**To:** Design team
**Subject:** Kick-off, folding mini camera quadcopter

Our customer, a consumer toy brand, wants a palm-sized camera quadcopter that folds and travels inside its own handset. Buyers are beginners aged 8 and up, flying indoors. We make it under contract, 100,000 a year. The 2.4 GHz handset and the USB charging lead are separate projects.

**Size and mass**
- Folded, it goes into the handset's bay: 85 x 85 x 55 mm. Rotor guards may come off for this. Folding and unfolding are done by hand, without tools.
- Ready to fly with guards on, it fits the carton's 140 x 140 mm tray.
- Flying mass is at most 45 g.

**Flight**
- The carton will state 3.7 V, 8 W average and 0.11 h of flight per charge.
- Full-throttle lift is at least 1.5 times the weight.
- The pilot can tell front from rear in flight.

**Camera**
- Live 640 x 480 picture to a phone by WiFi.
- The view is set by hand, from level to at least 25 degrees down.
- The camera unit comes off without tools, because a cheaper set is sold without it.

**Handling and safety**
- Against a flat wall square to the craft, the guards touch while the blades are still at least 5 mm away.
- After a 10 cm drop onto its feet it is still ready to fly. A harder knock may fold it but should not break it.
- The battery is changed by hand, and does not slip out in that drop.
- A blocked rotor is shut off within 0.5 s. IEC 62115 for electric toys applies.

**Cost**
Ex-works aim: US$9 with battery, without handset and charger. The brand will not move on this, so every extra piece and every minute of assembly has to earn its place.

## Design

**1. What the brief fixes**

I budget 37 g and size the rotors for 40 g, so each rotor lifts 10 g in a hover. The stated ratings set the battery: 8 W x 0.11 h = 0.88 Wh, or 0.24 Ah at 3.7 V. I take a 250 mAh pouch cell, 20 x 30 x 7.5 mm and 7 g. At 25C it gives 6.25 A, which caps the whole craft.

The loads on an arm are:
- **Lift:** 18 g at full throttle, 18.5 mm from the hinge, gives 3.3 mN m upward.
- **Landing:** the arm's own inertia pushes it downward.

**2. Arms that fold down, so that lift holds them open**

Arms that swing in the level plane would leave the propellers on top. The 60.7 mm stack would then need about 6 mm off the skids to enter the bay. Lift would also bear on the hinge's play, and the rotors would cant.

With level hinges square to the diagonals, lift presses each arm's shoulder against the tip of its horn on the upper shell. The contact is at least 1.8 mm above the pivot, so the force stays under 2 N. Folded by 85 degrees, with guards off and blades turned in line with the arms, the craft measures about 73 x 73 x 49 mm.

**3. Rotor size: 45 mm, driven directly**

A larger propeller needs less power. A 55 mm one that clears the body's corners needs its axis 52.5 mm from the centre, and comes to about 143 mm over guards: too wide. At 45 mm the axes stand 47.5 mm out. The discs end 25 mm from the centre, just outside the body's 24.2 mm corners, and the guards measure 126 mm across.

Cost rules out brushless motors, which need three-phase drives. A 7 x 16 mm coreless brushed motor carries the propeller on its 0.8 mm shaft, with no gears. It runs free at 50,000 rpm and stalls at 1.8 mN m, so at 27,500 rpm it gives 1.8 x (1 - 0.55) = 0.81 mN m. The propeller should need 0.8 mN m there for 18 g of lift. A hover takes about 0.45 mN m at 20,400 rpm, inside the motor's 0.6 mN m rating. Full throttle exceeds that rating, so it is for short bursts.

**4. A detent without added parts**

Lift holds the arm up, but a landing throws it down. Sprung balls would add loose pieces at four corners. Instead, the lower shell's horn cheeks act as springs of about 17 N/mm. The horn floor is notched from 26 mm outward to free them. A pip on each cheek must climb a 0.22 mm ridge on the arm. With 0.05 mm of preload, that is 17 x 0.27 = 4.6 N a side. At 2.86 mm from the pivot, on 45 degree ramps with friction of 0.3, two sides hold about 50 mN m. A finger at the rotor axis needs 2.7 N to fold the arm.

The pivot is a 1.4 x 12 mm screw. All four heads lie on the anticlockwise side. The arm is symmetrical, so one moulding serves every corner.

**5. Motor, lamp and wires in the arm**

The motor pushes up into a sleeve against a lip, gripped by three crush ribs. A snap-on cover closes the arm's channel and keeps the motor in, with a shoulder 0.1 mm under the can. A lamp board lies below the motor: blue at the front, red at the rear.

Two motor wires and two lamp wires pass each hinge through a 2.4 x 1.0 mm tunnel in the arm's root. A notched bar in the horn grips them, so folding does not work their solder joints. A hump of slack follows the bar.

**6. Keeping walls off the blades**

Each guard is an 82 degree arc on two struts. A wall square to the craft meets the rims 6.9 mm before the blade tips. The closest strut passes about 3 mm from the blades. The guards press into sockets in the arm covers and pull off by hand for stowing.

**7. Battery and camera that come off by hand**

The cell slides in from behind and stands out about 4.5 mm for the fingers. A foam pad presses it up under two moulded rails: 0.17 MPa x 39.6 mm² = 6.7 N, so friction on both faces gives about 5 N. A door would be another piece.

The camera pod slides onto dovetail lugs under the battery box. A sprung tongue locks it, and about 3 N on a tab behind the pod frees it. Screws would need a tool. The lens carrier turns on two moulded pins between stops at 0 and 30 degrees, and a foam pad holds its angle.

**8. Electrics within 6.25 A**

Each motor is held to 1.45 A through a current shunt: 4 x 1.45 A + 0.35 A for video + 0.05 A for the rest = 6.2 A. Shunts that read 1% low would use up the 0.05 A left, so the limit must come down towards the 1.3 A of full throttle by as much as their tolerance asks. The battery plug is a 9 A type. The slide switch bears only 0.05 A, so it works a MOSFET that cuts every load. The controller is to stop all motors when one has been blocked for 0.2 s, and the cell's protection trips at 8 A.

**9. Making**

At 100,000 a year every plastic piece is injection moulded.

- **ABS:** upper shell, lower shell, four arms, pod top, pod bottom, lens carrier. Shell walls are 0.95 mm, arm and pod walls 1.05 mm.
- **PP:** four arm covers, four guards, two propellers of each hand, two skids. The covers' snap loops strain by up to 5.5%, which calls for PP.
- **Slides:** the upper shell needs them for its hinge holes, the arm three, the cover one. The lower shell and both pod halves need none, because the tool reaches their lugs and eyes through windows.
- **Die-cut foam:** cell pad, lens pad, and the tape under the video board.
- **FR4 boards:** flight board, video board, four lamp boards.
- **Bought:** motors, cell, camera module, connectors, switch, 1.4 mm thread-forming screws.

**10. Assembly and service**

1. Push the motor into the arm, press the lamp board into the cover, thread the wires and snap the cover on.
2. Set the arms in the upturned upper shell and drive the hinge screws.
3. Screw in the flight board, lay the sixteen wires in their notches and solder them on its open side.
4. Stick the cell pad in the lower shell, and close the body with four screws.
5. Build the pod: tape, video board, lens with its flat cable locked in, lid, four screws.
6. Slide on the pod, plug it in and press in the skids with a forked tool under their necks. Pushed by the runner, at 15 N a peg, the thin rods would bend by about 14 mm.
7. Press on the guards, then the propellers, matching the pips on blades and horns.
8. Slide in the cell and plug it in.

Propellers, guards, skids, pod and cell are meant to come off by hand, the skids gripped close under their posts. An arm needs the body opened and four wires unsoldered.

**11. Check against the brief**

| Target | Verdict |
|---|---|
| Handset bay 85 x 85 x 55 mm | Met: 73 x 73 x 49 mm, guards off and blades in line with the arms |
| Folded and unfolded by hand | To be tested: about 2.7 N at each rotor, and 15 to 20 N to pull off a guard |
| Tray 140 x 140 mm | Met: 126 x 126 mm |
| 45 g | To be weighed: budget 37 g; rotors sized for 40 g |
| 3.7 V | Met: one cell of 3.7 V |
| 8 W average | Missed: a hover takes an estimated 2.4 A, or 8.9 W |
| 0.11 h | Missed: 0.25 Ah / 2.4 A = 0.104 h to empty, 5 to 6 minutes in use |
| Lift 1.5 times weight | To be tested; estimate 72 g / 40 g = 1.8 |
| Front told from rear | Met by lamp colour |
| 640 x 480 live picture | To be tested; sensor has that size |
| Tilt 25 degrees | Met: 30 degrees |
| Camera off without tools | To be tested: about 3 N frees the catch, but the plug stands only 1.2 mm out of the shell. If fingers can't draw it, it needs a pull tab |
| Wall 5 mm from blades | Met at first touch: 6.9 mm |
| 10 cm drop, harder knock | Drop: to be tested. The detent holds about 55 times the arm's weight, so the skids must give about 3.8 mm, as a spring's mean push is half its peak. At that load, 40 g x 55 / 4 legs or 5.4 N each, I estimate that 3.6 mm rods would bend by only about 1 mm. The skids' 2.4 mm rods are (3.6 / 2.4)^4 = 5.1 times as soft: they should give about 4.4 mm in the drop, with a peak of 48 times the weight. Harder knock: missed, as a guard can be driven onto the blades and break them |
| Battery by hand, stays in | By hand: to be tested, with about 5 N on the 4.5 mm of cell that stands out, and a plug 2.5 mm out of the body. Drop: to be tested |
| Blocked rotor, IEC 62115 | To be tested; set for 0.2 s. The standard's rules on small batteries that come out without a tool must be checked before release, as they may call for a door on the bay |
| US$9 | Not costed: parts, moulding and assembly time must be priced before tools are ordered. Brushed direct drive, one arm for four corners, moulded detents and the doorless battery bay serve it |

**Trade-offs and open points**
- A larger cell would mend the flight time, but needs a larger battery box and adds weight. That weight would raise the 8.9 W further, so I ask the brand: may the carton state 9 W and 0.08 h, which is 5 minutes, if flights with the new guards bear this out?
- A hard knock can bend a guard onto the blades, or tip it there on its pegs. Broken blades can fly at a child, so struts, pegs and sockets must be stiff enough to keep the guard clear, yet let it pull off by hand; a knock test on a single guard at flying speed has to set their sizes, which adds weight and passes more of the blow to the arm. The detent's 50 mN m holds 55 times the arm's weight, against a peak of 48 in the drop: about 0.4 g more on a guard, some 35 mm from the hinge, would use up that margin, so the drop test needs the new guards too.
- The detent cheeks strain by an estimated 1.2%, and 2% at the gusset's end. Makers' guides allow some ABS grades only about 1.1% for repeated bending, so the cheeks must become longer and thicker, or the grade be one that bears the strain. Their wear then needs a folding test.
- Lens friction drops by about half at full tilt, so the drop test must also show that the lens keeps its angle there.
- The order of the camera cable's lines and the video chip's pads must be checked against the makers' sheets before boards are ordered.

The model below still has the old guards, guard sockets and detent cheeks, the 1.45 A limit, and the 8 W and 0.11 h ratings. The parts and the limit hold up its release; the ratings hold up only the carton's printing.

design.py (build123d, millimetres) builds the pieces and their assembly, and ends with product, the parts list, where each made piece names the folder of its shop programs. Its other words: bodies: what moves as one, the first standing still; joins: how the copies of a body hold; joints: a tree, each at 0 in the pose drawn; holds_by: the pair that keeps a setting, or hand, or load; lifted: off the floor for this move; stops: copies that meet at the end of a range; followers: pushed along until they touch; cables: drawn only; order: each copy with the way it comes from, and how far; show: about six seconds of the product at work; limbs: a latch, tab or flap that bends as part of its piece; yearly: how many are made in a year; spec: the ratings, loads, sizes and flows of such a product; drives: what moves each axis; tools: tool points with their payload; balances: it walks, flies, swims or balances. Part 1 of 2:

FILE: design.py
"""Folding mini camera quadcopter: four coreless rotors on fold-down arms, a WiFi camera pod and two skids."""

import math

from build123d import *


WALL, ARM_WALL, POD_WALL = 0.95, 1.05, 1.05
DRAFT, LEAST_DRAFT, SHUT_OFF = 1.0, 0.6, 3.0
WINDOW_MARGIN = 0.2  # a window is so much longer at each end than the lug that the mould forms through it
SIDES = (-1, 1)
SEAM = 42.0  # shells and arms part at this height; their sizes count from it
DIAGONALS = (225, 315, 45, 135)  # front left, front right, rear right, rear left
SPIN = (1, -1, 1, -1)  # 1: anticlockwise from above, hand A
MARK_D, MARK_H, MARK_PITCH = 1.0, 0.2, 1.6
RIB_PRESS, RIB_RELIEF, RIB_W, GRIP_L = 0.2, 0.1, 0.4, 2.8  # crush ribs: interference and, between them, clearance on the diameter; width; length
PEG_PRESS = 0.08  # guards and skids pull off by hand with 15 to 20 N

# Thread-forming screws, 1.4 mm
SCREW_D, SCREW_HEAD_D, SCREW_HEAD_H = 1.4, 2.7, 1.15
SCREW_L, HINGE_SCREW_L = 4, 12
PILOT_D, CLEAR_D, BOSS_D = 1.1, 1.6, 3.1

# Body
BODY = 34.2
BODY_TOP, BODY_BOTTOM, BEVEL = 6.4, -4.0, 2.3
PANEL, PANEL_CORNER, PANEL_DEPTH = 27.2, 15.8, 0.4
CEILING = BODY_TOP - PANEL_DEPTH - WALL
HORN_W, HORN_END = 8.3, 30.8
ROOF = ((17.0, BODY_TOP), (23.0, 5.5), (27.8, 4.15))  # the horn's curved roof: distance from the centre, height
BAR_START, BAR_TOP, BAR_DENT_L, BAR_DENT_W = 28.4, 4.4, 1.3, 2.4  # the raised bar across the horn's tip, and the dent in its middle
HINGE_U, HINGE_Z = 29.0, 1.4
HINGE_BOSS_D, HINGE_BOSS_SPAN, HINGE_HOLE_D = 3.4, 12.0, 1.5
HINGE_FOOT, HINGE_PLAY = HINGE_Z - HINGE_BOSS_D / 2, 0.2  # the bosses dip into notches of the lower shell
GUSSET_FOOT = 6.3  # where a gusset runs out on the body's side
NOTCH_U = 26.0  # the horn's floor ends here
FOLD = 85
# Detent: the lower shell's cheeks are springs of 17 N/mm. A pip on each presses on the arm's flank, and must climb a ridge before the arm folds: about 50 N mm, or 55 times the arm's weight
PIP_U, PIP_Z, PIP_D, PIP_PRESS = 29.8, -1.35, 0.7, 0.05
RIDGE_H, RIDGE_W, RIDGE_L, ROOT_PLAY = 0.22, 0.4, 1.5, 0.06
SHELL_SCREW_U, HEAD_RECESS_D, HEAD_RECESS_H = 18.9, 3.0, 1.1
SHELL_SEAT = BODY_BOTTOM + HEAD_RECESS_H + WALL
CORNER_PAD, CORNER_PAD_END, SPIGOT_H = 10.8, 22.3, 0.5
WIRE_BAR_U, WIRE_BAR_FOOT, WIRE_CLIP_V, WIRE_CLIP_TOP = 21.7, -0.85, 1.7, 0.3
MOTOR_WIRE_D, LAMP_WIRE_D = 0.5, 0.25
DRAIN_U, DRAIN_L, DRAIN_W, HORN_MARK_U = 23.3, 2.8, 1.2, 21.5

# Battery box and what hangs on it
BOX_W, BOX_FRONT, BOX_REAR, BOX_BOTTOM = 23.0, -16.0, 15.0, -13.5
BAY_FLOOR, BAY_FRONT = BOX_BOTTOM + WALL, BOX_FRONT + WALL + 0.15
POST_X, POST_Y, POST_D, POST_END = 13.5, 7.5, 4.1, -13.0  # 0.5 thicker than the skid's neck, for a wall round its peg
POST_HOLE_D, POST_HOLE_L, POST_GRIP_L = 2.5, 6.4, 2.6
MOUNT_W, MOUNT_H, MOUNT_FRONT, MOUNT_REAR = 12.0, 1.5, -15.5, 6.0
RAIL_ROOT, RAIL_TIP, RAIL_FRONT, RAIL_PLAY, RAIL_LAND, RAIL_ANGLE = 3.45, 4.45, -14.0, 0.2, 0.45, 30  # dovetail
DOVETAIL_Y, DOVETAIL_L, LEAD_IN = (-10.0, 2.5), 5.0, 30
CATCH_Y, CATCH_W, CATCH_L, CATCH_H, CATCH_HEEL = 12.0, 2.8, 1.8, 0.6, 1.1  # the pod's catch; y is that of its ledge
TONGUE_ROOT, TONGUE_SLOT, TONGUE_SPINE, TONGUE_BEND = -1.0, 1.0, 6.0, 4.5  # its spine runs on ahead of the root; degrees to its stop
PRESS_TAB_W, PRESS_TAB_END = 3.6, 20.6  # about 3 N on it let the pod go

# Cell 752030, 250 mAh
CELL_W, CELL_L, CELL_H, CELL_HEAD = 20.0, 30.0, 7.5, 4.2
CELL_FRONT, CELL_Z = BAY_FRONT + 0.1, BODY_BOTTOM - CELL_H
CELL_RAIL_X, CELL_RAIL_Y, CELL_RAIL_L = 8.0, 2.0, 11.0  # the pad presses the cell up under two rails
CELL_PAD_W, CELL_PAD_L, CELL_PAD_T = 6.6, 6.0, 1.5  # free; EVA foam, 0.17 MPa when squeezed by 30%: the cell draws out with 5 N, 75 times its weight

# Flight board and its parts
BOARD, BOARD_CORNER, BOARD_T, BOARD_Z = 31.2, 16.4, 0.8, 0.5
BOARD_SCREWS = ((5.4, -13.2), (-5.4, 12.4))
BOARD_RIB_X, BOARD_RIB_Y, BOARD_PLAY = 13.4, 5.0, 0.1  # ribs over and under its edges, either side of the camera socket and the switch
WIRE_PAD_U, MOTOR_PAD_V, LAMP_PAD_V = 15.0, (2.0, 3.6), (-2.0, -3.6)
SWITCH_X, SWITCH_L, SWITCH_W, SWITCH_H, SWITCH_TRAVEL = -13.7, 6.7, 2.7, 1.4, 1.5  # MSK-12C02
KNOB_W, KNOB_H, KNOB_L, SWITCH_SLOT_W = 1.5, 1.1, 2.5, 4.0
POWER_Y, POWER_W, POWER_L, POWER_H, POWER_PROUD, POWER_PITCH = 13.0, 6.2, 7.6, 3.4, 2.8, 2.0
LINK_X, LINK_L, LINK_W, LINK_H, LINK_PROUD, LINK_PITCH = 13.8, 6.8, 3.2, 4.2, 1.5, 1.25  # Molex PicoBlade, four poles, 5.7 high when mated
PLUG_WALL, SOCKET_PLAY = 0.5, 0.3
RADIO_AERIAL = (-0.6, -14.2)

# Arm: sizes count from the rotor's axis, x outward
ARM_L, ARM_W, ARM_H = 18.5, 5.9, 4.0
MOTOR_U = HINGE_U + ARM_L
ROOT_R, LOBE_R, ROOT_L = 1.7, 3.6, 3.5
SHOULDER = HORN_END - MOTOR_U - BAR_TOP * math.tan(math.radians(DRAFT)) + 0.02  # it meets the horn's tip when the arm is level
TUNNEL_W, TUNNEL_H, TUNNEL_MOUTH = 2.4, 1.0, -0.5  # the wires pass through the lobe, under the seam; 0.65 of wall parts them from the hinge screw
SLEEVE_D, SLEEVE_TOP_D, SLEEVE_H, LIP_D = 9.4, 9.1, 11.5, 5.0
WINDOW_W, WINDOW_Z = 2.8, 4.8
FLANK_WINDOW = ((1.05, 1.0), (2.75, 1.0), (4.0, 4.7), (0.95, 4.7))  # its plan, drafted for a side slide
DIMPLE_X, DIMPLE_D, DIMPLE_H = -8.4, 1.3, 0.2
LOOP_X, LOOP_L, LOOP_LEG, LOOP_T, LOOP_TOP, LOOP_FOOT, LOOP_GAP = -8.7, 6.4, 1.3, 0.85, 2.7, -1.4, 0.05
NUB_L, NUB_H = 0.8, 0.4
NOSE_LOOP_ANGLE, NOSE_WINDOW_ANGLE = 64, 38
BARB_H, BARB_TOP, BARB_PLAY = 0.45, 1.5, 0.15

# Arm cover
COVER_H, CUP_R, CUP_BOTTOM = 3.4, 4.55, -10.1
COVER_START = (HINGE_Z - BODY_BOTTOM) * math.sin(math.radians(FOLD)) - (HINGE_U - NOTCH_U) * math.cos(math.radians(FOLD)) - ARM_L
CHUTE_W, CHUTE_H = 4.4, 1.75  # it covers the wires between the lobe and the cover's end
DUCT_X, DUCT_W, DUCT_BOTTOM = -7.4, 4.0, -7.8
SOCKET_X, SOCKET_Y, SOCKET_D, SOCKET_H, SOCKET_HOLE_D = -0.5, 5.8, 3.5, 3.0, 2.0
LIGHT_Y, LIGHT_W, LIGHT_TOP, LIGHT_BOTTOM, LIGHT_START = 1.75, 2.3, -4.6, -8.0, 1.2
LAMP_D, LAMP_Z, LAMP_PADS = 6.0, -7.3, ((0.6, -1.85), (-0.75, -1.8))
LAMP_NOTCH_X, LAMP_NOTCH_W = -2.1, 2.2  # the motor's leads loop down through this notch into a well
MOTOR_LEAD_X, MOTOR_LEAD_BEND, WELL_Z = -1.25, 1.6, -7.45

# Coreless motor 0716
MOTOR_D, MOTOR_L, SHAFT_D, SHAFT_L = 7.0, 16.0, 0.8, 7.5
MOTOR_TOP = SLEEVE_H - ARM_WALL
MOTOR_RPM = 50000  # running free at 3.7 V

# Propeller: sizes count from the foot of the hub
PROP_D, PROP_Z, HUB_D, HUB_FOOT_D, HUB_H, BLADE_Z = 45.0, 11.2, 4.7, 4.2, 7.5, 4.6
HUB_BORE, HUB_VENT, HUB_CORE_D, HUB_CORE_H = 0.75, 0.4, 2.2, 2.2  # the bore ends on the shaft's tip
BLADE_T, CAMBER = 0.76, 0.045  # the thinnest blade that fills
# radius, width in plan, blade angle
BLADE = ((1.0, 3.4, 34), (3.5, 4.4, 32), (6.0, 5.7, 27), (9.0, 6.9, 22), (12.0, 7.6, 18), (15.0, 7.8, 15), (18.0, 7.2, 13), (20.0, 6.0, 12), (21.4, 4.4, 11), (22.2, 2.6, 11), (PROP_D / 2, 1.2, 11))
PROP_ANGLES, BLADE_MARK_R = (-31, 31, -36, 31), 6.4

# Guard: radii count from the rim's centre
RIM_X, RIM_R, RIM_W, RIM_T, RIM_Z, RIM_ANGLE = -3.0, 30.3, 2.5, 1.6, 17.3, 82
STRUT_ANGLE, STRUT_W, STRUT_T, STRUT_FLARE, STRUT_BEND_R, STRUT_LEAN = 30, 2.5, 1.6, 5.6, 10.0, 9
YOKE_IN, YOKE_OUT, YOKE_T, YOKE_REACH, YOKE_BLEND, EAR_W, GUARD_PEG_L = 6.0, 8.7, 1.8, 16.5, 3.5, 2.6, 3.0

# Skid: the rod's centre line from a post to the start of the runner
SKID_D, SKID_NECK_D, SKID_NECK_L, SKID_PEG_L, PEG_FILLET = 2.4, 3.6, 1.5, 6.0, 0.3  # the thin rod gives about 4.4 mm in a 10 cm drop; its neck seats on the post
SKID_LINE = ((0, POST_Y, 0), (0, POST_Y, -6.0), (0, 8.2, -9.8), (0.3, 11.0, -13.3), (1.6, 14.8, -16.5), (3.9, 17.8, -19.8), (6.0, 18.5, -23.0), (7.2, 16.6, -25.9), (7.5, 12.0, -27.8))

# Camera pod: sizes count from its seam
POD_W, POD_L, POD_R, POD_TOP, POD_BOTTOM, POD_EDGE = 22.2, 32.6, 2.6, 3.6, -5.4, 1.9
POD_Z = SEAM + BOX_BOTTOM - MOUNT_H - POD_TOP
POD_SCREW_X, POD_SCREW_Y = 7.6, 12.3
POD_TAB_Y, POD_TAB_W, POD_TAB_H = 6.0, 1.2, 1.2
LEAD_NOTCH_Y, LEAD_NOTCH_W, LEAD_NOTCH_H, AERIAL_NOTCH_W = 1.5, 4.4, 3.2, 2.0
LEAD_WAYS = ((1, LEAD_NOTCH_Y, LEAD_NOTCH_W), (-1, 0, AERIAL_NOTCH_W))  # side, y, width
CHIN_REAR, CHIN_H = -7.3, 0.3  # a plate as wide as the lens's notch
EYE_Y, EYE_W, EYE_T, EYE_H, EYE_HOLE = (4.2, 10.4), 3.2, 1.2, 2.2, 1.3
VIDEO_W, VIDEO_L, VIDEO_Y = 19.0, 19.6, 0.4
TAPE_W, TAPE_L, TAPE_T, TAPE_Y, PAD_R = 14.0, 10.0, 1.0, -3.0, 0.5
VIDEO_Z = POD_BOTTOM + POD_WALL + TAPE_T
VIDEO_PADS_X, VIDEO_PAD_PITCH = 7.8, 1.3
FLEX_Y, FLEX_SLOT_H, FLEX_HUMP = -5.1, 0.45, 1.8  # the mouth of the flat cable's socket, and its slack
LEAD_D, LEAD_GRIP_X = 0.7, 8.5

# Lens carrier: sizes count from its pivot
PIVOT_Y, PIVOT_Z, PIN_D, TILT = -13.5, -2.1, 1.6, 30
BLOCK_W, BLOCK_H, BLOCK_FRONT, BLOCK_REAR, BLOCK_PLAY = 8.8, 7.2, -2.7, 2.2, 0.2
BARREL_D, BARREL_FRONT, LENS_D = 7.7, -6.5, 3.9
SENSOR, SENSOR_FRONT, SENSOR_T, GLUE_GAP = 5.0, -1.6, 2.2, 0.07
ARC_BRIDGE = 1.6  # the carrier's arc has its full width so far behind the pivot
LENS_NOTCH_W = BLOCK_W + 2 * BLOCK_PLAY
LENS_NOTCH_REAR = BLOCK_REAR + BLOCK_PLAY
PIN_SPAN, PIN_PLAY, KERB_H = LENS_NOTCH_W + 2 * POD_WALL, 0.2, 1.6
LENS_PAD_W, LENS_PAD_L, LENS_PAD_T, LENS_PAD_Y = 8.4, 3.0, 1.5, 0.0  # free; the carrier squeezes it by 30%, for 1 to 2.6 N mm of friction

ON_FLOOR = (Align.CENTER, Align.CENTER, Align.MIN)
HANGING = (Align.CENTER, Align.CENTER, Align.MAX)


def sin(degrees):
    return math.sin(math.radians(degrees))


def cos(degrees):
    return math.cos(math.radians(degrees))


def tan(degrees):
    return math.tan(math.radians(degrees))


def level(z):
    return Plane.XY.offset(z)


def upright(angle):
    """The vertical plane through the z axis that runs out at this angle."""
    return Plane((0, 0, 0), x_dir=(cos(angle), sin(angle), 0), z_dir=(sin(angle), -cos(angle), 0))


def turned(angle, u, v=0.0):
    """x and y of the point u along the ray at this angle and v to its left."""
    return u * cos(angle) - v * sin(angle), u * sin(angle) + v * cos(angle)


def outline(plane, points):
    with BuildSketch(plane) as sketch:
        with BuildLine():
            Polyline(*points, close=True)
        make_face()
    return sketch.sketch


def oblong(plane, x0, x1, y0, y1, radius=0.0):
    with BuildSketch(plane) as sketch:
        with Locations(((x0 + x1) / 2, (y0 + y1) / 2)):
            if radius:
                RectangleRounded(abs(x1 - x0), abs(y1 - y0), radius)
            else:
                Rectangle(abs(x1 - x0), abs(y1 - y0))
    return sketch.sketch


def together(sketches):
    return Sketch([face for sketch in sketches for face in sketch.faces()])


def octagon(plane, across, corner):
    with BuildSketch(plane) as sketch:
        Rectangle(across, across)
        Rectangle(2 * corner, 2 * corner, rotation=45, mode=Mode.INTERSECT)
    return sketch.sketch


def marks(hand):
    """Where the pips of this hand lie along their row."""
    return (0,) if hand > 0 else (-MARK_PITCH / 2, MARK_PITCH / 2)


def board_ribs(z, reach):
    return together(oblong(level(z), side * BOARD_RIB_X, side * reach, y - WALL / 2, y + WALL / 2) for side in SIDES for y in (-BOARD_RIB_Y, BOARD_RIB_Y))


def star(inset, reach, z=0.0):
    """The body's plan with its four horns."""
    with BuildSketch(level(z)) as sketch:
        Rectangle(BODY - 2 * inset, BODY - 2 * inset)
        for angle in (45, -45):
            Rectangle(2 * reach, HORN_W - 2 * inset, rotation=angle)
    return sketch.sketch


def gussets(reach):
    """Triangles in the seam's plane that tie each cheek back to the body's side."""
    foot = ((BODY / 2 + GUSSET_FOOT) * cos(45), (BODY / 2 - GUSSET_FOOT) * cos(45))
    with BuildSketch() as sketch:
        with BuildLine():
            Polyline((foot[0] - 1, 0), (foot[0] - 1, foot[1]), foot, (reach, HORN_W / 2 + 0.8), (reach, 0), close=True)
        make_face()
        mirror(about=Plane.XZ)
    return together(sketch.sketch.rotate(Axis.Z, angle) for angle in DIAGONALS)


def above_roof(angle, drop):
    """What lies over a horn's roof, or with a drop over its underside."""
    start, middle, end = [(u - drop / 3, z - drop) for u, z in ROOF]
    tip = [(HORN_END + 3, end[1])] if drop else [(BAR_START - 0.3, end[1]), (BAR_START, BAR_TOP), (HORN_END + 3, BAR_TOP)]
    with BuildSketch(upright(angle)) as sketch:
        with BuildLine():
            ThreePointArc(start, middle, end)
            Polyline(end, *tip, (HORN_END + 3, BODY_TOP + 1), (start[0], BODY_TOP + 1), start)
        make_face()
    return sketch.sketch


def upper_room():
    with BuildPart() as room:
        extrude(oblong(Plane.XY, WALL - BODY / 2, BODY / 2 - WALL, WALL - BODY / 2, BODY / 2 - WALL), CEILING, taper=DRAFT)
        chamfer(room.edges().group_by(Axis.Z)[-1], BEVEL - WALL)
        for angle in (45, -45):
            with BuildSketch():
                Rectangle(2 * HORN_END + 4, HORN_W - 2 * WALL, rotation=angle)
            extrude(amount=CEILING, taper=DRAFT)
        for angle in DIAGONALS:
            extrude(above_roof(angle, WALL), HORN_W, both=True, mode=Mode.SUBTRACT)
    return room.part


def shell_notches():
    """Two notches in the upper shell's rim: for the switch's knob and for the battery socket."""
    with BuildPart() as notches:
        extrude(oblong(Plane.XY, -BODY / 2 - 0.4, -BOARD / 2, -SWITCH_SLOT_W / 2, SWITCH_SLOT_W / 2), BOARD_Z + BOARD_T + SWITCH_H + 0.1, taper=SHUT_OFF)
        extrude(oblong(Plane.XY, -POWER_W / 2 - SOCKET_PLAY, POWER_W / 2 + SOCKET_PLAY, BOARD / 2, BODY / 2 + 0.4), BOARD_Z + 0.2, taper=SHUT_OFF)
    return notches.part


def make_upper_shell():
    with BuildPart() as shell:
        with BuildSketch():
            Rectangle(BODY, BODY)
        extrude(amount=BODY_TOP, taper=DRAFT)
        chamfer(shell.edges().group_by(Axis.Z)[-1], BEVEL)
        for angle in (45, -45):
            with BuildSketch():
                Rectangle(2 * HORN_END, HORN_W, rotation=angle)
            extrude(amount=BODY_TOP, taper=DRAFT)
        for angle in DIAGONALS:
            extrude(above_roof(angle, 0), HORN_W, both=True, mode=Mode.SUBTRACT)
        extrude(octagon(level(BODY_TOP), PANEL, PANEL_CORNER), -PANEL_DEPTH, taper=30, mode=Mode.SUBTRACT)
        with BuildSketch(level(BAR_TOP)):
            with PolarLocations((BAR_START + HORN_END) / 2, 4, 45):
                Rectangle(BAR_DENT_L, BAR_DENT_W)
        extrude(amount=-DIMPLE_H, taper=30, mode=Mode.SUBTRACT)
        extrude(gussets(HINGE_U - HINGE_BOSS_D / 2 + 0.1), WALL, dir=(0, 0, 1))
        for angle in DIAGONALS:
            with BuildSketch(upright(angle)):
                with Locations((HINGE_U, HINGE_Z)):
                    Circle(HINGE_BOSS_D / 2)
                    Rectangle(HINGE_BOSS_D, HINGE_BOSS_D / 2, align=(Align.CENTER, Align.MAX))
            extrude(amount=HINGE_BOSS_SPAN / 2, both=True)
        add(upper_room(), mode=Mode.SUBTRACT)
        with BuildSketch():
            with PolarLocations(HINGE_U, 4, 45):
                Rectangle(2 * HINGE_BOSS_D, HORN_W - 2 * WALL)
        extrude(amount=HINGE_FOOT, mode=Mode.SUBTRACT)
        # Each hinge screw passes the anticlockwise cheek and forms its thread in the other
        for angle in DIAGONALS:
            for diameter, way in ((HINGE_HOLE_D, -1), (PILOT_D, 1)):
                with BuildSketch(upright(angle)):
                    with Locations((HINGE_U, HINGE_Z)):
                        Circle(diameter / 2)
                extrude(amount=way * HINGE_BOSS_SPAN / 2, mode=Mode.SUBTRACT)
        # A bar across each horn grips the arm's wires in two notches, clear of the screw boss, so that folding doesn't bend them at their solder joints
        for half, height in ((HORN_W / 2 - WALL / 2, ROOF[1][1] - WALL / 2), (HORN_W / 2 - WALL - 0.2, WIRE_BAR_FOOT)):
            with BuildSketch():
                with PolarLocations(WIRE_BAR_U, 4, 45):
                    Rectangle(WALL, 2 * half)
            extrude(amount=height, taper=-LEAST_DRAFT if height > 0 else SHUT_OFF)
        for angle in DIAGONALS:
            for v, wire_d in ((WIRE_CLIP_V, MOTOR_WIRE_D), (-WIRE_CLIP_V, LAMP_WIRE_D)):
                notch = [(v + side * half, z) for side, half, z in ((-1, wire_d + 0.2, WIRE_BAR_FOOT), (-1, wire_d - 0.05, WIRE_CLIP_TOP), (1, wire_d - 0.05, WIRE_CLIP_TOP), (1, wire_d + 0.2, WIRE_BAR_FOOT))]
                extrude(outline(upright(angle + 90).offset(WIRE_BAR_U), notch), WALL, both=True, mode=Mode.SUBTRACT)
        # Four ribs back the flight board against the push of the camera's plug
        with BuildPart():
            extrude(board_ribs(BOARD_Z + BOARD_T, BODY / 2), CEILING - BOARD_Z, taper=-LEAST_DRAFT)
            add(upper_room(), mode=Mode.INTERSECT)
        # Bosses for the lower shell and the flight board
        for places, foot in (([turned(a, SHELL_SCREW_U) for a in DIAGONALS], SHELL_SEAT), (BOARD_SCREWS, BOARD_Z + BOARD_T)):
            with Locations(*[(x, y, foot) for x, y in places]):
                Cone(BOSS_D / 2, BOSS_D / 2 + (CEILING - foot) * tan(DRAFT), CEILING + 0.3 - foot, align=ON_FLOOR)
                Cone(PILOT_D / 2, PILOT_D / 2 - (CEILING - foot) * tan(LEAST_DRAFT), CEILING - foot, align=ON_FLOOR, mode=Mode.SUBTRACT)
        add(shell_notches(), mode=Mode.SUBTRACT)
    return shell.part


def bay():
    """The cell's room: it opens into the body above and through the box's back."""
    half, floor = BOX_W / 2 - WALL, BODY_BOTTOM + WALL
    with BuildPart() as room:
        extrude(oblong(level(floor), -half, half, BAY_FRONT, BOX_REAR + 3), BAY_FLOOR - floor, taper=LEAST_DRAFT)
        extrude(oblong(level(BODY_BOTTOM), -BOX_W, BOX_W, BOX_REAR - 0.1, BOX_REAR + 4), WALL, mode=Mode.SUBTRACT)
    return room.part


def lower_room():
    with BuildPart() as room:
        extrude(star(WALL, HORN_END + 2), BODY_BOTTOM + WALL, taper=DRAFT)
        add(bay())
    return room.part


def flank(x):
    """The point at this distance off the middle on the slope where the dovetail bears, and its height over the pod's top."""
    return x, RAIL_LAND + (x - RAIL_ROOT) * tan(RAIL_ANGLE)


def dovetails(z, points):
    """Sections of four lugs, from distances off the middle and heights over the pod's top."""
    return together(outline(Plane.XZ.offset(DOVETAIL_L / 2 - y), [(side * x, z + h) for x, h in points]) for side in SIDES for y in DOVETAIL_Y)


def dovetail_windows(z):
    """The mould reaches each dovetail lug through a window."""
    return [oblong(level(z), side * RAIL_ROOT, side * RAIL_TIP, y - DOVETAIL_L / 2 - WINDOW_MARGIN, y + DOVETAIL_L / 2 + WINDOW_MARGIN) for side in SIDES for y in DOVETAIL_Y]


def lead_ins(z, x, ends, way, across):
    """Wedges in plan that cut a lead-in at each of these ends: from x off the middle, so far across, and along y this way."""
    return together(outline(level(z), [(side * x, y), (side * (x + across), y), (side * (x + across), y + way * abs(across) / tan(LEAD_IN))]) for side in SIDES for y in ends)


def cell_rail_blocks():
    """Each rail with the room under it, down through the bay's floor."""
    with BuildPart() as blocks:
        plans = [oblong(level(BOX_BOTTOM), side * CELL_RAIL_X, side * BOX_W, CELL_RAIL_Y - CELL_RAIL_L / 2, CELL_RAIL_Y + CELL_RAIL_L / 2) for side in SIDES]
        extrude(together(plans), BODY_BOTTOM + WALL - BOX_BOTTOM, taper=SHUT_OFF)
        Box(BOX_W - WALL - 0.2, BODY, 2 * BODY, mode=Mode.INTERSECT)
    return blocks.part


def cell_rail_windows():
    """The mould reaches each rail from below, and leaves a guide for the cell's side."""
    guide = CELL_W / 2 + 0.25
    foot = guide + (BODY_BOTTOM - BOX_BOTTOM) * tan(DRAFT)
    with BuildPart() as windows:
        extrude(outline(Plane.XZ, [(-guide, BODY_BOTTOM), (guide, BODY_BOTTOM), (foot, BOX_BOTTOM), (-foot, BOX_BOTTOM)]), BODY, both=True)
        add(cell_rail_blocks(), mode=Mode.INTERSECT)
    return windows.part


def behind_box():
    """What lies behind the box's open end, which leans forward from the cell's top."""
    top = BAY_FLOOR + CELL_H
    lean = (top - BOX_BOTTOM + 1) * tan(SHUT_OFF)
    with BuildPart() as room:
        extrude(outline(Plane.YZ, [(BOX_REAR - 0.1, top), (BOX_REAR - 0.1 - lean, BOX_BOTTOM - 1), (BOX_REAR + 4, BOX_BOTTOM - 1), (BOX_REAR + 4, BODY_BOTTOM), (BOX_REAR - 0.1, BODY_BOTTOM)]), BOX_W / 2 + 0.2, both=True)
    return room.part


def post_cores():
    """The skids' sockets are cored from inside, down to a floor over their pegs"""
    with BuildPart() as cores:
        with BuildSketch(level(BODY_BOTTOM + WALL)):
            with GridLocations(2 * POST_X, 2 * POST_Y, 2, 2):
                Circle(POST_HOLE_D / 2)
        extrude(amount=POST_END + POST_HOLE_L - BODY_BOTTOM, taper=DRAFT)
    return cores.part


def socket_notch():
    with BuildPart() as notch:
        extrude(oblong(level(BODY_BOTTOM), -POWER_W / 2 - SOCKET_PLAY, POWER_W / 2 + SOCKET_PLAY, BOX_REAR - 1, BODY / 2 + 0.2), -BODY_BOTTOM, taper=-SHUT_OFF)
    return notch.part


def hinge_notches():
    with BuildPart() as notches:
        with BuildSketch():
            with PolarLocations(HINGE_U - HINGE_BOSS_D / 2 - HINGE_PLAY, 4, 45):
                Rectangle(2 * HINGE_BOSS_D, HINGE_BOSS_SPAN + 1, align=(Align.MIN, Align.CENTER))
        extrude(amount=HINGE_FOOT - HINGE_PLAY)
    return notches.part


def arm_notches():
    """The notch in each horn's floor, which frees its cheeks; the mould reaches up through it under the detent's pips."""
    floor = BODY_BOTTOM + WALL
    section = [(NOTCH_U, BODY_BOTTOM), (NOTCH_U, floor), (NOTCH_U + 0.5, PIP_Z), (HORN_END + 3, PIP_Z), (HORN_END + 3, BODY_BOTTOM)]
    with BuildPart() as notches:
        for angle in DIAGONALS:
            extrude(outline(upright(angle), section), HORN_W / 2 - WALL + PIP_Z * tan(DRAFT), both=True)
    return notches.part


def battery_box():
    with BuildPart() as box:
        extrude(oblong(level(BODY_BOTTOM), -BOX_W / 2, BOX_W / 2, BOX_FRONT, BOX_REAR), BOX_BOTTOM - BODY_BOTTOM, taper=LEAST_DRAFT)
        fillet([e for e in box.edges().filter_by_position(Axis.Z, BOX_BOTTOM - 0.1, BODY_BOTTOM - 1) if e.center().Y < BOX_REAR - 1], 0.5)
        add(behind_box(), mode=Mode.SUBTRACT)
        # Four sockets for the skids, each webbed to the box
        with BuildSketch(level(POST_END)):
            with GridLocations(2 * POST_X, 2 * POST_Y, 2, 2):
                Circle(POST_D / 2)
        extrude(amount=BODY_BOTTOM - POST_END, taper=-LEAST_DRAFT)
        extrude(together(oblong(level(BODY_BOTTOM), -POST_X, POST_X, y - 1.2, y + 1.2) for y in (-POST_Y, POST_Y)), POST_END - BODY_BOTTOM, taper=LEAST_DRAFT)
        # The pod's mount: a channel, shut in front, with four dovetail lugs
        extrude(oblong(level(BOX_BOTTOM), -MOUNT_W / 2, MOUNT_W / 2, MOUNT_FRONT, MOUNT_REAR), RAIL_PLAY - MOUNT_H, taper=6)
        extrude(oblong(level(BOX_BOTTOM), -RAIL_TIP, RAIL_TIP, RAIL_FRONT, MOUNT_REAR + 1), -MOUNT_H, mode=Mode.SUBTRACT)
        tip = RAIL_ROOT + RAIL_PLAY
        extrude(dovetails(BOX_BOTTOM - MOUNT_H, [(tip, RAIL_PLAY), (RAIL_TIP, RAIL_PLAY), flank(RAIL_TIP), flank(tip)]), DOVETAIL_L, dir=(0, 1, 0))
        # The lugs' ends and the channel's mouth lead the pod in
        extrude(lead_ins(BOX_BOTTOM, RAIL_TIP, [y + DOVETAIL_L / 2 for y in DOVETAIL_Y], -1, tip - RAIL_TIP), MOUNT_H, dir=(0, 0, -1), mode=Mode.SUBTRACT)
        extrude(lead_ins(BOX_BOTTOM, RAIL_TIP + 0.55, [MOUNT_REAR], -1, -0.55), MOUNT_H, dir=(0, 0, -1), mode=Mode.SUBTRACT)
    return box.part


def make_lower_shell():
    floor = BODY_BOTTOM + WALL
    screws = [turned(angle, SHELL_SCREW_U) for angle in DIAGONALS]
    with BuildPart() as shell:
        extrude(star(0, HORN_END), BODY_BOTTOM, taper=DRAFT)
        fillet([e for e in shell.edges().group_by(Axis.Z)[0] if math.hypot(e.center().X, e.center().Y) > HORN_END - 1], 1.0)
        extrude(gussets(HINGE_U - HINGE_BOSS_D / 2 - HINGE_PLAY), WALL, dir=(0, 0, -1))
        add(battery_box())
        add(lower_room(), mode=Mode.SUBTRACT)
        add(cell_rail_blocks())
        add(cell_rail_windows(), mode=Mode.SUBTRACT)
        # Corner pads take the screws' heads and locate the upper shell's bosses
        with BuildSketch(level(floor)):
            add(octagon(Plane.XY, BODY - WALL, CORNER_PAD_END))
            add(star(WALL / 2, HORN_END), mode=Mode.INTERSECT)
            Rectangle(2 * CORNER_PAD, BODY, mode=Mode.SUBTRACT)
            Rectangle(BODY, 2 * CORNER_PAD, mode=Mode.SUBTRACT)
        extrude(amount=SHELL_SEAT + SPIGOT_H - floor)
        with Locations(*[(x, y, BODY_BOTTOM) for x, y in screws]):
            Cylinder(HEAD_RECESS_D / 2, HEAD_RECESS_H, align=ON_FLOOR, mode=Mode.SUBTRACT)
            Cylinder(CLEAR_D / 2, -BODY_BOTTOM, align=ON_FLOOR, mode=Mode.SUBTRACT)
        with Locations(*[(x, y, SHELL_SEAT) for x, y in screws]):
            Cone(BOSS_D / 2 + 0.08, BOSS_D / 2 + 0.25, SPIGOT_H, align=ON_FLOOR, mode=Mode.SUBTRACT)
        with Locations(level(POST_END)):
            with GridLocations(2 * POST_X, 2 * POST_Y, 2, 2):
                Cone(POST_HOLE_D / 2 + PEG_FILLET, POST_HOLE_D / 2, PEG_FILLET, align=ON_FLOOR, mode=Mode.SUBTRACT)
                Cone(POST_HOLE_D / 2 + (POST_HOLE_L - POST_GRIP_L) * tan(DRAFT), POST_HOLE_D / 2, POST_HOLE_L - POST_GRIP_L, align=ON_FLOOR, mode=Mode.SUBTRACT)
                Cylinder(POST_HOLE_D / 2, POST_HOLE_L, align=ON_FLOOR, mode=Mode.SUBTRACT)
        add(hinge_notches(), mode=Mode.SUBTRACT)
        add(post_cores(), mode=Mode.SUBTRACT)
        # Through the floor: a slot and the arm's notch in each horn, and the camera socket's opening
        with BuildSketch(level(BODY_BOTTOM)):
            with PolarLocations(DRAIN_U, 4, 45):
                SlotOverall(DRAIN_L, DRAIN_W, rotation=90)
            with Locations((LINK_X, 0)):
                Rectangle(LINK_W + 2 * SOCKET_PLAY, LINK_L + 2 * SOCKET_PLAY)
        extrude(amount=WALL, mode=Mode.SUBTRACT)
        add(arm_notches(), mode=Mode.SUBTRACT)
        add(socket_notch(), mode=Mode.SUBTRACT)
        # Windows for the dovetail's lugs, and one for the pod's catch
        catch = oblong(level(BOX_BOTTOM), -CATCH_W / 2 - 2 * RAIL_PLAY, CATCH_W / 2 + 2 * RAIL_PLAY, CATCH_Y - CATCH_L - 1, CATCH_Y + RAIL_PLAY)
        extrude(together([catch, *dovetail_windows(BOX_BOTTOM)]), WALL, mode=Mode.SUBTRACT)
        # A tongue shuts the switch's slot from below
        extrude(oblong(Plane.XY, -BODY / 2, WALL - BODY / 2, 0.15 - SWITCH_SLOT_W / 2, SWITCH_SLOT_W / 2 - 0.15), BOARD_Z + BOARD_T - 0.1)
        # Four ribs catch the flight board when the camera's plug is pulled
        extrude(board_ribs(0, BODY / 2 - WALL / 2), floor - 0.1, taper=-LEAST_DRAFT)
        extrude(board_ribs(0, BODY / 2 - WALL - 0.15), BOARD_Z - BOARD_PLAY)
        for angle, hand in zip(DIAGONALS, SPIN):
            # The detent's pips
            with Locations(*[Rot(0, 0, angle) * Pos(PIP_U, side * (ARM_W / 2 - PIP_PRESS), PIP_Z) * Rot(-side * 90, 0, 0) for side in SIDES]):
                Cone(PIP_D / 2, PIP_D / 2 + 0.45, 0.45, align=ON_FLOOR)
            with Locations(*[(*turned(angle, HORN_MARK_U, v), BODY_BOTTOM) for v in marks(hand)]):
                Cone(MARK_D / 2 - 0.1, MARK_D / 2, MARK_H, align=HANGING)
    return shell.part


def barb_section(plane, wall):
    """A snap barb on a wall at this distance: the ramp below, the catch on top."""
    return outline(plane, [(wall - 0.3, 0), (wall, 0), (wall + BARB_H, BARB_TOP - 0.4), (wall + BARB_H, BARB_TOP), (wall - 0.3, BARB_TOP)])


def arm_channel():
    with BuildPart() as channel:
        extrude(oblong(Plane.XY, ROOT_L - ARM_L, 0, ARM_WALL - ARM_W / 2, ARM_W / 2 - ARM_WALL), ARM_H - ARM_WALL, taper=DRAFT)
    return channel.part


def seat_ribs(diameter, floor, length):
    """Three crush ribs with a lead-in, which rise from the floor of a seat for this diameter (or hang from it, if the length is negative)"""
    crest, back, ramp = (diameter - RIB_PRESS) / 2, diameter / 2 + 0.3, math.copysign(0.5, length)
    span = math.degrees(RIB_W / crest)
    with BuildPart() as ribs:
        for angle in (0, 120, 240):
            revolve(outline(upright(angle - span / 2), [(crest, floor), (crest, floor + length - ramp), (back, floor + length), (back, floor)]), Axis.Z, span)
    return ribs.part


def motor_bore():
    """The 7 mm can slips in past a lead-in, and three ribs under the lip grip it."""
    r = (MOTOR_D + RIB_RELIEF) / 2
    with BuildPart() as bore:
        revolve(outline(Plane.XZ, [(0, 0), (r + 0.25, 0), (r + 0.11, 0.3), (r, MOTOR_TOP), (0, MOTOR_TOP)]), Axis.Z)
        add(seat_ribs(MOTOR_D, MOTOR_TOP, -GRIP_L), mode=Mode.SUBTRACT)
    return bore.part


def sleeve_windows():
    """One over the arm and one in each flank."""
    inner = oblong(level(WINDOW_Z), -SLEEVE_D / 2 - 0.2, -1, -WINDOW_W / 2, WINDOW_W / 2)
    flanks = [outline(level(WINDOW_Z), [(x, side * y) for x, y in FLANK_WINDOW]) for side in SIDES]
    with BuildPart() as windows:
        extrude(together([inner, *flanks]), MOTOR_TOP - 0.1 - WINDOW_Z, dir=(0, 0, 1))
    return windows.part


def detent_ridges():
    """A radial ridge on each flank of the lobe, with 45 degree ramps; its foot meets the cheek's pip when the arm is level"""
    radius = math.hypot(PIP_U - HINGE_U, HINGE_Z - PIP_Z)
    lean = math.degrees(math.atan2(PIP_U - HINGE_U, HINGE_Z - PIP_Z) + math.asin((PIP_D / 2 + RIDGE_W / 2 + RIDGE_H) / radius))
    with BuildPart() as ridges:
        for side in SIDES:
            with BuildSketch(Plane((radius * sin(lean) - ARM_L, side * ARM_W / 2, HINGE_Z - radius * cos(lean)), x_dir=(sin(lean), 0, -cos(lean)), z_dir=(0, side, 0))):
                Rectangle(RIDGE_L - 0.2, RIDGE_W + 2 * RIDGE_H)
            extrude(amount=RIDGE_H, taper=45)
    return ridges.part


def make_arm():
    lobe_drop = math.sqrt(LOBE_R**2 - ROOT_R**2)
    with BuildPart() as arm:
        extrude(oblong(Plane.XY, SHOULDER, 0, -ARM_W / 2, ARM_W / 2), ARM_H)
        fillet(arm.edges().group_by(Axis.Z)[-1].filter_by(Axis.X), 0.4)
        with BuildSketch(Plane.XZ):
            with BuildLine():
                back, top, low = (-ARM_L - ROOT_R, HINGE_Z), (-ARM_L, HINGE_Z + ROOT_R), (-ARM_L - ROOT_R, HINGE_Z - lobe_drop)
                front = (-ARM_L + math.sqrt(LOBE_R**2 - HINGE_Z**2), 0)
                RadiusArc(back, top, ROOT_R)
                Polyline(top, (front[0], top[1]), front)
                RadiusArc(front, low, LOBE_R)
                Line(low, back)
            make_face()
        extrude(amount=ARM_W / 2, both=True)
        add(detent_ridges())
        # Thrust faces, which run between the upper shell's cheeks
        with Locations(Plane.XZ * Pos(-ARM_L, HINGE_Z)):
            Cylinder(ROOT_R, HORN_W - 2 * WALL - 2 * HINGE_Z * tan(DRAFT) - ROOT_PLAY)
            Cylinder(HINGE_HOLE_D / 2, HORN_W, mode=Mode.SUBTRACT)
        extrude(oblong(Plane.XY, -ARM_L - ROOT_R, ROOT_L - ARM_L, -TUNNEL_W / 2, TUNNEL_W / 2), -TUNNEL_H, mode=Mode.SUBTRACT)
        extrude(oblong(Plane.XY, -ARM_L - ROOT_R, TUNNEL_MOUTH - ARM_L, -TUNNEL_W / 2, TUNNEL_W / 2), -LOBE_R, mode=Mode.SUBTRACT)
        # Motor sleeve, with a lip for the can and three windows
        Cone(SLEEVE_D / 2, SLEEVE_TOP_D / 2, SLEEVE_H, align=ON_FLOOR)
        fillet(arm.edges().group_by(Axis.Z)[-1], 0.6)
        add([motor_bore(), arm_channel()], mode=Mode.SUBTRACT)
        Cylinder(LIP_D / 2, SLEEVE_H, align=ON_FLOOR, mode=Mode.SUBTRACT)
        add(sleeve_windows(), mode=Mode.SUBTRACT)
        for angle in (90, -90):
            extrude(Pos(LOOP_X, 0) * barb_section(upright(angle), ARM_W / 2), LOOP_L / 2 - LOOP_LEG - 0.2, both=True)
        revolve(barb_section(upright(2 - NOSE_WINDOW_ANGLE / 2), SLEEVE_D / 2), Axis.Z, NOSE_WINDOW_ANGLE - 4)
        with Locations((DIMPLE_X, 0, ARM_H)):
            Cone(DIMPLE_D / 4, DIMPLE_D / 2, DIMPLE_H, align=HANGING, mode=Mode.SUBTRACT)
    return arm.part


def cover_room():
    centre = CUP_BOTTOM + CUP_R
    motor_foot, bore, seat = MOTOR_TOP - MOTOR_L, (MOTOR_D + RIB_RELIEF) / 2, (LAMP_D + RIB_RELIEF) / 2
    ledge = LAMP_D / 2 - 0.5
    with BuildPart() as room:
        with BuildSketch(Plane.XZ):
            with BuildLine():
                Polyline((0, centre - CUP_R + ARM_WALL), (0, 0), (bore + 0.12, 0), (bore, motor_foot - 0.1), (seat, motor_foot - 0.1), (seat, LAMP_Z), (ledge, LAMP_Z), (ledge, centre - math.sqrt((CUP_R - ARM_WALL) ** 2 - ledge**2)))
                RadiusArc((ledge, centre - math.sqrt((CUP_R - ARM_WALL) ** 2 - ledge**2)), (0, centre - CUP_R + ARM_WALL), CUP_R - ARM_WALL)
            make_face()
        revolve(axis=Axis.Z)
        extrude(oblong(Plane.XY, COVER_START + ARM_WALL, -SLEEVE_D / 2, ARM_WALL - ARM_W / 2, ARM_W / 2 - ARM_WALL), ARM_WALL - COVER_H, taper=DRAFT)
        extrude(oblong(Plane.XY, DUCT_X + ARM_WALL, 0, ARM_WALL - DUCT_W / 2, DUCT_W / 2 - ARM_WALL), DUCT_BOTTOM + ARM_WALL, taper=LEAST_DRAFT)
        extrude(oblong(Plane.XY, ROOT_L - ARM_L, COVER_START + 2 * ARM_WALL, -TUNNEL_W / 2, TUNNEL_W / 2), -TUNNEL_H)
        turn = MOTOR_LEAD_X - 2 * MOTOR_LEAD_BEND
        well = [(0, motor_foot), (0, WELL_Z), (turn + 1.1, WELL_Z), (turn, DUCT_BOTTOM + ARM_WALL), (turn, motor_foot)]
        extrude(outline(Plane.XZ, well), DUCT_W / 2 - ARM_WALL - 0.1, both=True)
        add(seat_ribs(LAMP_D, LAMP_Z, motor_foot - 0.1 - LAMP_Z), mode=Mode.SUBTRACT)
    return room.part


def loop_reliefs():
    """The wall is cut away behind each leg of the snap loops, so that it bends over 3 mm"""
    def behind(plane, wall):
        return oblong(plane, wall - ARM_WALL - 0.3, wall + LOOP_GAP, LOOP_FOOT, 0)

    leg = (NOSE_LOOP_ANGLE - NOSE_WINDOW_ANGLE) / 2
    with BuildPart() as reliefs:
        for end in SIDES:
            for angle in (90, -90):
                extrude(Pos(LOOP_X + end * (LOOP_L - LOOP_LEG) / 2, 0) * behind(upright(angle), ARM_W / 2), LOOP_LEG / 2, both=True)
            revolve(behind(upright(end * (NOSE_LOOP_ANGLE - leg) / 2 - leg / 2), SLEEVE_D / 2), Axis.Z, leg)
    return reliefs.part


def loop_section(plane, wall):
    """A snap loop that rises from the cover's wall, clear of the arm's."""
    inner, outer = wall + LOOP_GAP, wall + LOOP_GAP + LOOP_T
    return outline(plane, [(wall - 0.4, 0), (inner, 0), (inner, LOOP_TOP - 0.3), (inner + 0.3, LOOP_TOP), (outer, LOOP_TOP), (outer, LOOP_FOOT), (wall - 0.4, LOOP_FOOT - 1.5)])


def make_arm_cover():
    centre = CUP_BOTTOM + CUP_R
    with BuildPart() as cover:
        extrude(oblong(level(-COVER_H + 0.5), DUCT_X, 0, -DUCT_W / 2, DUCT_W / 2), DUCT_BOTTOM + COVER_H - 0.5, taper=LEAST_DRAFT)
        fillet(cover.edges().filter_by_position(Axis.Z, DUCT_BOTTOM - 0.1, -COVER_H), 0.8)
        extrude(oblong(Plane.XY, COVER_START - 0.04, 0, -ARM_W / 2, ARM_W / 2), -COVER_H, taper=DRAFT)
        extrude(oblong(Plane.XY, ROOT_L - ARM_L, COVER_START + 0.5, -CHUTE_W / 2, CHUTE_W / 2), -CHUTE_H)
        with BuildSketch(Plane.XZ):
            with BuildLine():
                Polyline((0, CUP_BOTTOM), (0, 0), (SLEEVE_D / 2, 0), (CUP_R, centre))
                RadiusArc((CUP_R, centre), (0, CUP_BOTTOM), CUP_R)
            make_face()
        revolve(axis=Axis.Z)
        # Sockets for the guard's pegs
        with BuildSketch():
            with Locations((SOCKET_X, SOCKET_Y), (SOCKET_X, -SOCKET_Y)):
                Circle(SOCKET_D / 2)
            with Locations((SOCKET_X, 0)):
                Rectangle(SOCKET_D - 0.9, 2 * SOCKET_Y)
        extrude(amount=-SOCKET_H)
        with Locations((SOCKET_X, SOCKET_Y), (SOCKET_X, -SOCKET_Y)):
            Cylinder(SOCKET_HOLE_D / 2, SOCKET_H, align=HANGING, mode=Mode.SUBTRACT)
        # Three snap loops: a leg at each end and a bar over the arm's barb
        for angle in (90, -90):
            section = loop_section(upright(angle), ARM_W / 2)
            for end in SIDES:
                extrude(Pos(LOOP_X + end * (LOOP_L - LOOP_LEG) / 2, 0) * section, LOOP_LEG / 2, both=True)
            extrude(Pos(LOOP_X, 0) * section.split(level(BARB_TOP + BARB_PLAY)), LOOP_L / 2, both=True)
            nub = outline(upright(angle), [(ARM_W / 2 - 0.4, 0), (ARM_W / 2 + NUB_H, 0), (ARM_W / 2 + NUB_H, -0.5), (ARM_W / 2 - 0.4, -1.3)])
            extrude(Pos(COVER_START + 0.1 + NUB_L / 2, 0) * nub, NUB_L / 2, both=True)
        for start in (-NOSE_LOOP_ANGLE / 2, NOSE_WINDOW_ANGLE / 2):
            revolve(loop_section(upright(start), SLEEVE_D / 2), Axis.Z, (NOSE_LOOP_ANGLE - NOSE_WINDOW_ANGLE) / 2)
        revolve(loop_section(upright(-NOSE_WINDOW_ANGLE / 2), SLEEVE_D / 2).split(level(BARB_TOP + BARB_PLAY)), Axis.Z, NOSE_WINDOW_ANGLE)
        add([cover_room(), loop_reliefs()], mode=Mode.SUBTRACT)
        with Locations((DIMPLE_X - 1.2, 0, -COVER_H)):
            Cone(DIMPLE_D / 2, DIMPLE_D / 4, DIMPLE_H, align=ON_FLOOR, mode=Mode.SUBTRACT)
        for y in (-LIGHT_Y, LIGHT_Y):
            extrude(oblong(Plane.YZ.offset(LIGHT_START), y - LIGHT_W / 2, y + LIGHT_W / 2, LIGHT_BOTTOM, LIGHT_TOP), CUP_R, mode=Mode.SUBTRACT)
    return cover.part

def strut_line():
    """The strut's centre line: radius, height, slope. It runs out level, bends up and leans outward under the rim."""
    top, rise = RIM_R - RIM_W / 2 - 0.1, 90 - STRUT_LEAN
    knee_z = YOKE_T / 2 + STRUT_BEND_R * (1 - cos(rise))
    knee_r = top - (RIM_Z - knee_z) * tan(STRUT_LEAN)
    bend = knee_r - STRUT_BEND_R * sin(rise)
    start = YOKE_REACH - 3
    flat = [(start + (bend - start) * k / 4, YOKE_T / 2, 0) for k in range(4)]
    arc = [(bend + STRUT_BEND_R * sin(a), YOKE_T / 2 + STRUT_BEND_R * (1 - cos(a)), a) for a in (rise * k / 6 for k in range(7))]
    steep = [(top - drop * tan(STRUT_LEAN), RIM_Z - drop, rise) for drop in (6.0, 4.0, 2.4, 1.2, 0.0)]
    return flat + arc + steep


def strut():
    line = strut_line()
    with BuildPart() as rod:
        for r, z, slope in line:
            flare = max(0, 1 - (RIM_Z - z) / 4.5) ** 2
            with BuildSketch(Plane((r + 0.45 * flare, 0, z), x_dir=(0, 1, 0), z_dir=(cos(slope), 0, sin(slope)))):
                SlotOverall(STRUT_W + (STRUT_FLARE - STRUT_W) * flare, STRUT_T - 0.3 * flare)
        loft()
    return rod.part


def ribbed_peg(hole, length):
    """A peg that slips into its hole, with four crush ribs and a lead-in"""
    with BuildPart() as peg:
        Cylinder((hole + PEG_PRESS) / 2, length, align=ON_FLOOR)
        chamfer(peg.edges().group_by(Axis.Z)[-1], 0.3)
        with BuildSketch():
            Circle((hole - RIB_RELIEF) / 2)
            for angle in (0, 90):
                Rectangle(2 * hole, RIB_W, rotation=angle)
        extrude(amount=length, mode=Mode.INTERSECT)
    return peg.part


def make_guard():
    def beside_strut(radius, side):
        x, y = turned(STRUT_ANGLE, radius, side * (STRUT_W / 2 + 0.1))
        return RIM_X + x, y

    with BuildPart() as guard:
        # The yoke passes round the sleeve to an ear on each socket, and blends into the struts
        inner, end = SLEEVE_D / 2 + 0.1, SOCKET_X - SOCKET_D / 2
        crotch, armpit = beside_strut(YOKE_OUT - RIM_X + 1, -1), beside_strut(YOKE_OUT - RIM_X, 1)
        corners = [(crotch, YOKE_BLEND), (beside_strut(YOKE_REACH, -1), 1.0), (beside_strut(YOKE_REACH, 1), 1.0), (armpit, 2 * YOKE_BLEND),
                   ((end, inner + EAR_W), 1.1), ((end, inner), 0.6), ((YOKE_IN, inner), YOKE_BLEND + 0.5)]
        with BuildSketch():
            with BuildLine():
                FilletPolyline((crotch[0], 0), *[p for p, _ in corners], (YOKE_IN, 0), radius=[radius for _, radius in corners])
                mirror(about=Plane.XZ)
            make_face()
        extrude(amount=YOKE_T)
        fillet(guard.edges().group_by(Axis.Z)[-1], 0.4)
        with Locations(*[Pos(SOCKET_X, side * SOCKET_Y) * Rot(180, 0, 45) for side in SIDES]):
            add(ribbed_peg(SOCKET_HOLE_D, GUARD_PEG_L))
        with BuildPart() as rim:
            with BuildSketch(level(RIM_Z - RIM_T / 2)):
                SlotArc(Edge.make_circle(RIM_R, Plane((RIM_X, 0, 0)), -RIM_ANGLE / 2, RIM_ANGLE / 2), RIM_W)
            extrude(amount=RIM_T)
            fillet(rim.edges().group_by(Axis.Z)[0] + rim.edges().group_by(Axis.Z)[-1], 0.55)
        with Locations(*[Pos(RIM_X, 0) * Rot(0, 0, side * STRUT_ANGLE) for side in SIDES]):
            add(strut())
    return guard.part


def blade_section(radius, width, angle, hand):
    """A cambered section whose leading edge is the higher one; hand 1 lifts when it turns anticlockwise."""
    span = (width - BLADE_T) / cos(angle) / 2
    with BuildSketch(Plane.YZ.offset(radius)) as sketch:
        with Locations(Pos(0, BLADE_Z) * Rot(0, 0, hand * angle)):
            SlotArc(Edge.make_three_point_arc((-span, 0), (0, 2 * span * CAMBER), (span, 0)), BLADE_T)
    return sketch.sketch


def propeller(hand):
    with BuildPart() as blade:
        loft([blade_section(*row, hand) for row in BLADE])
        with Locations(*[(BLADE_MARK_R + x, 0, BLADE_Z + BLADE_T / 2) for x in marks(hand)]):
            Cone(MARK_D / 2, MARK_D / 2 - 0.1, BLADE_T / 2 + 2 * MARK_H, align=ON_FLOOR)
    with BuildPart() as prop:
        with BuildSketch(Plane.XZ):
            with BuildLine():
                bore, shoulder, tip = HUB_BORE / 2, HUB_H - 1.2, MOTOR_TOP + SHAFT_L - PROP_Z
                Polyline((HUB_D / 2 - 1.4, HUB_H), (HUB_VENT / 2, HUB_H), (HUB_VENT / 2, tip), (bore, tip), (bore, HUB_CORE_H + 0.3), (bore + 0.3, HUB_CORE_H),
                         (HUB_CORE_D / 2, HUB_CORE_H), (HUB_CORE_D / 2 + 0.1, 0), (HUB_FOOT_D / 2, 0), (HUB_D / 2, BLADE_Z - 1.2), (HUB_D / 2, shoulder))
                RadiusArc((HUB_D / 2, shoulder), (HUB_D / 2 - 1.4, HUB_H), -1.4)
            make_face()
        revolve(axis=Axis.Z)
        with PolarLocations(0, 2):
            add(blade.part)
        Cylinder(HUB_CORE_D / 2, HUB_CORE_H, align=ON_FLOOR, mode=Mode.SUBTRACT)
    return prop.part


def make_propeller_a():
    return propeller(1)


def make_propeller_b():
    return propeller(-1)


def make_skid():
    with BuildPart() as skid:
        with BuildLine() as path:
            Line(SKID_LINE[0], SKID_LINE[1])
            add(Edge.make_spline(list(map(Vector, SKID_LINE[1:])), [Vector(0, 0, -1), Vector(0, -1, 0)], scale=False))
            x, y, z = SKID_LINE[-1]
            Line((x, y, z), (x, 0, z))
        with BuildSketch():
            with Locations((0, POST_Y)):
                Circle(SKID_D / 2)
        sweep(path=path.wire())
        with Locations((0, POST_Y)):
            Cone(SKID_D / 2 - 0.05, SKID_NECK_D / 2, SKID_NECK_L, align=HANGING)
            add(ribbed_peg(POST_HOLE_D, SKID_PEG_L))
            Cone((POST_HOLE_D - RIB_RELIEF) / 2 + PEG_FILLET, (POST_HOLE_D - RIB_RELIEF) / 2 - 0.05, PEG_FILLET + 0.05, align=ON_FLOOR)
        mirror(about=Plane.XZ)
    return skid.part


def pod_form(height, inset):
    """One half of the pod from its seam, or with an inset the room in it."""
    with BuildPart() as form:
        x, y = POD_W / 2 - inset, POD_L / 2 - inset
        extrude(oblong(Plane.XY, -x, x, -y, y, POD_R - inset), height - math.copysign(inset, height), taper=DRAFT)
        fillet(form.edges().group_by(Axis.Z)[-1 if height > 0 else 0], POD_EDGE - inset)
    return form.part


def tongue_slot():
    """The tongue's way through the roof and out through the rear wall."""
    x = CATCH_W / 2 + TONGUE_SLOT
    with BuildPart() as slot:
        extrude(oblong(level(POD_TOP), -x, x, TONGUE_ROOT, CATCH_Y + 1), -POD_WALL)
        extrude(oblong(level(POD_TOP), -x, x, CATCH_Y, PRESS_TAB_END + TONGUE_SLOT), -POD_TOP, taper=-SHUT_OFF)
    return slot.part


def lens_pad_seat():
    """The roof is flat as far forward as the pad"""
    return oblong(Plane.XY, -LENS_PAD_W / 2 - 0.1, LENS_PAD_W / 2 + 0.1, PIVOT_Y + LENS_PAD_Y - LENS_PAD_L / 2, PIVOT_Y)
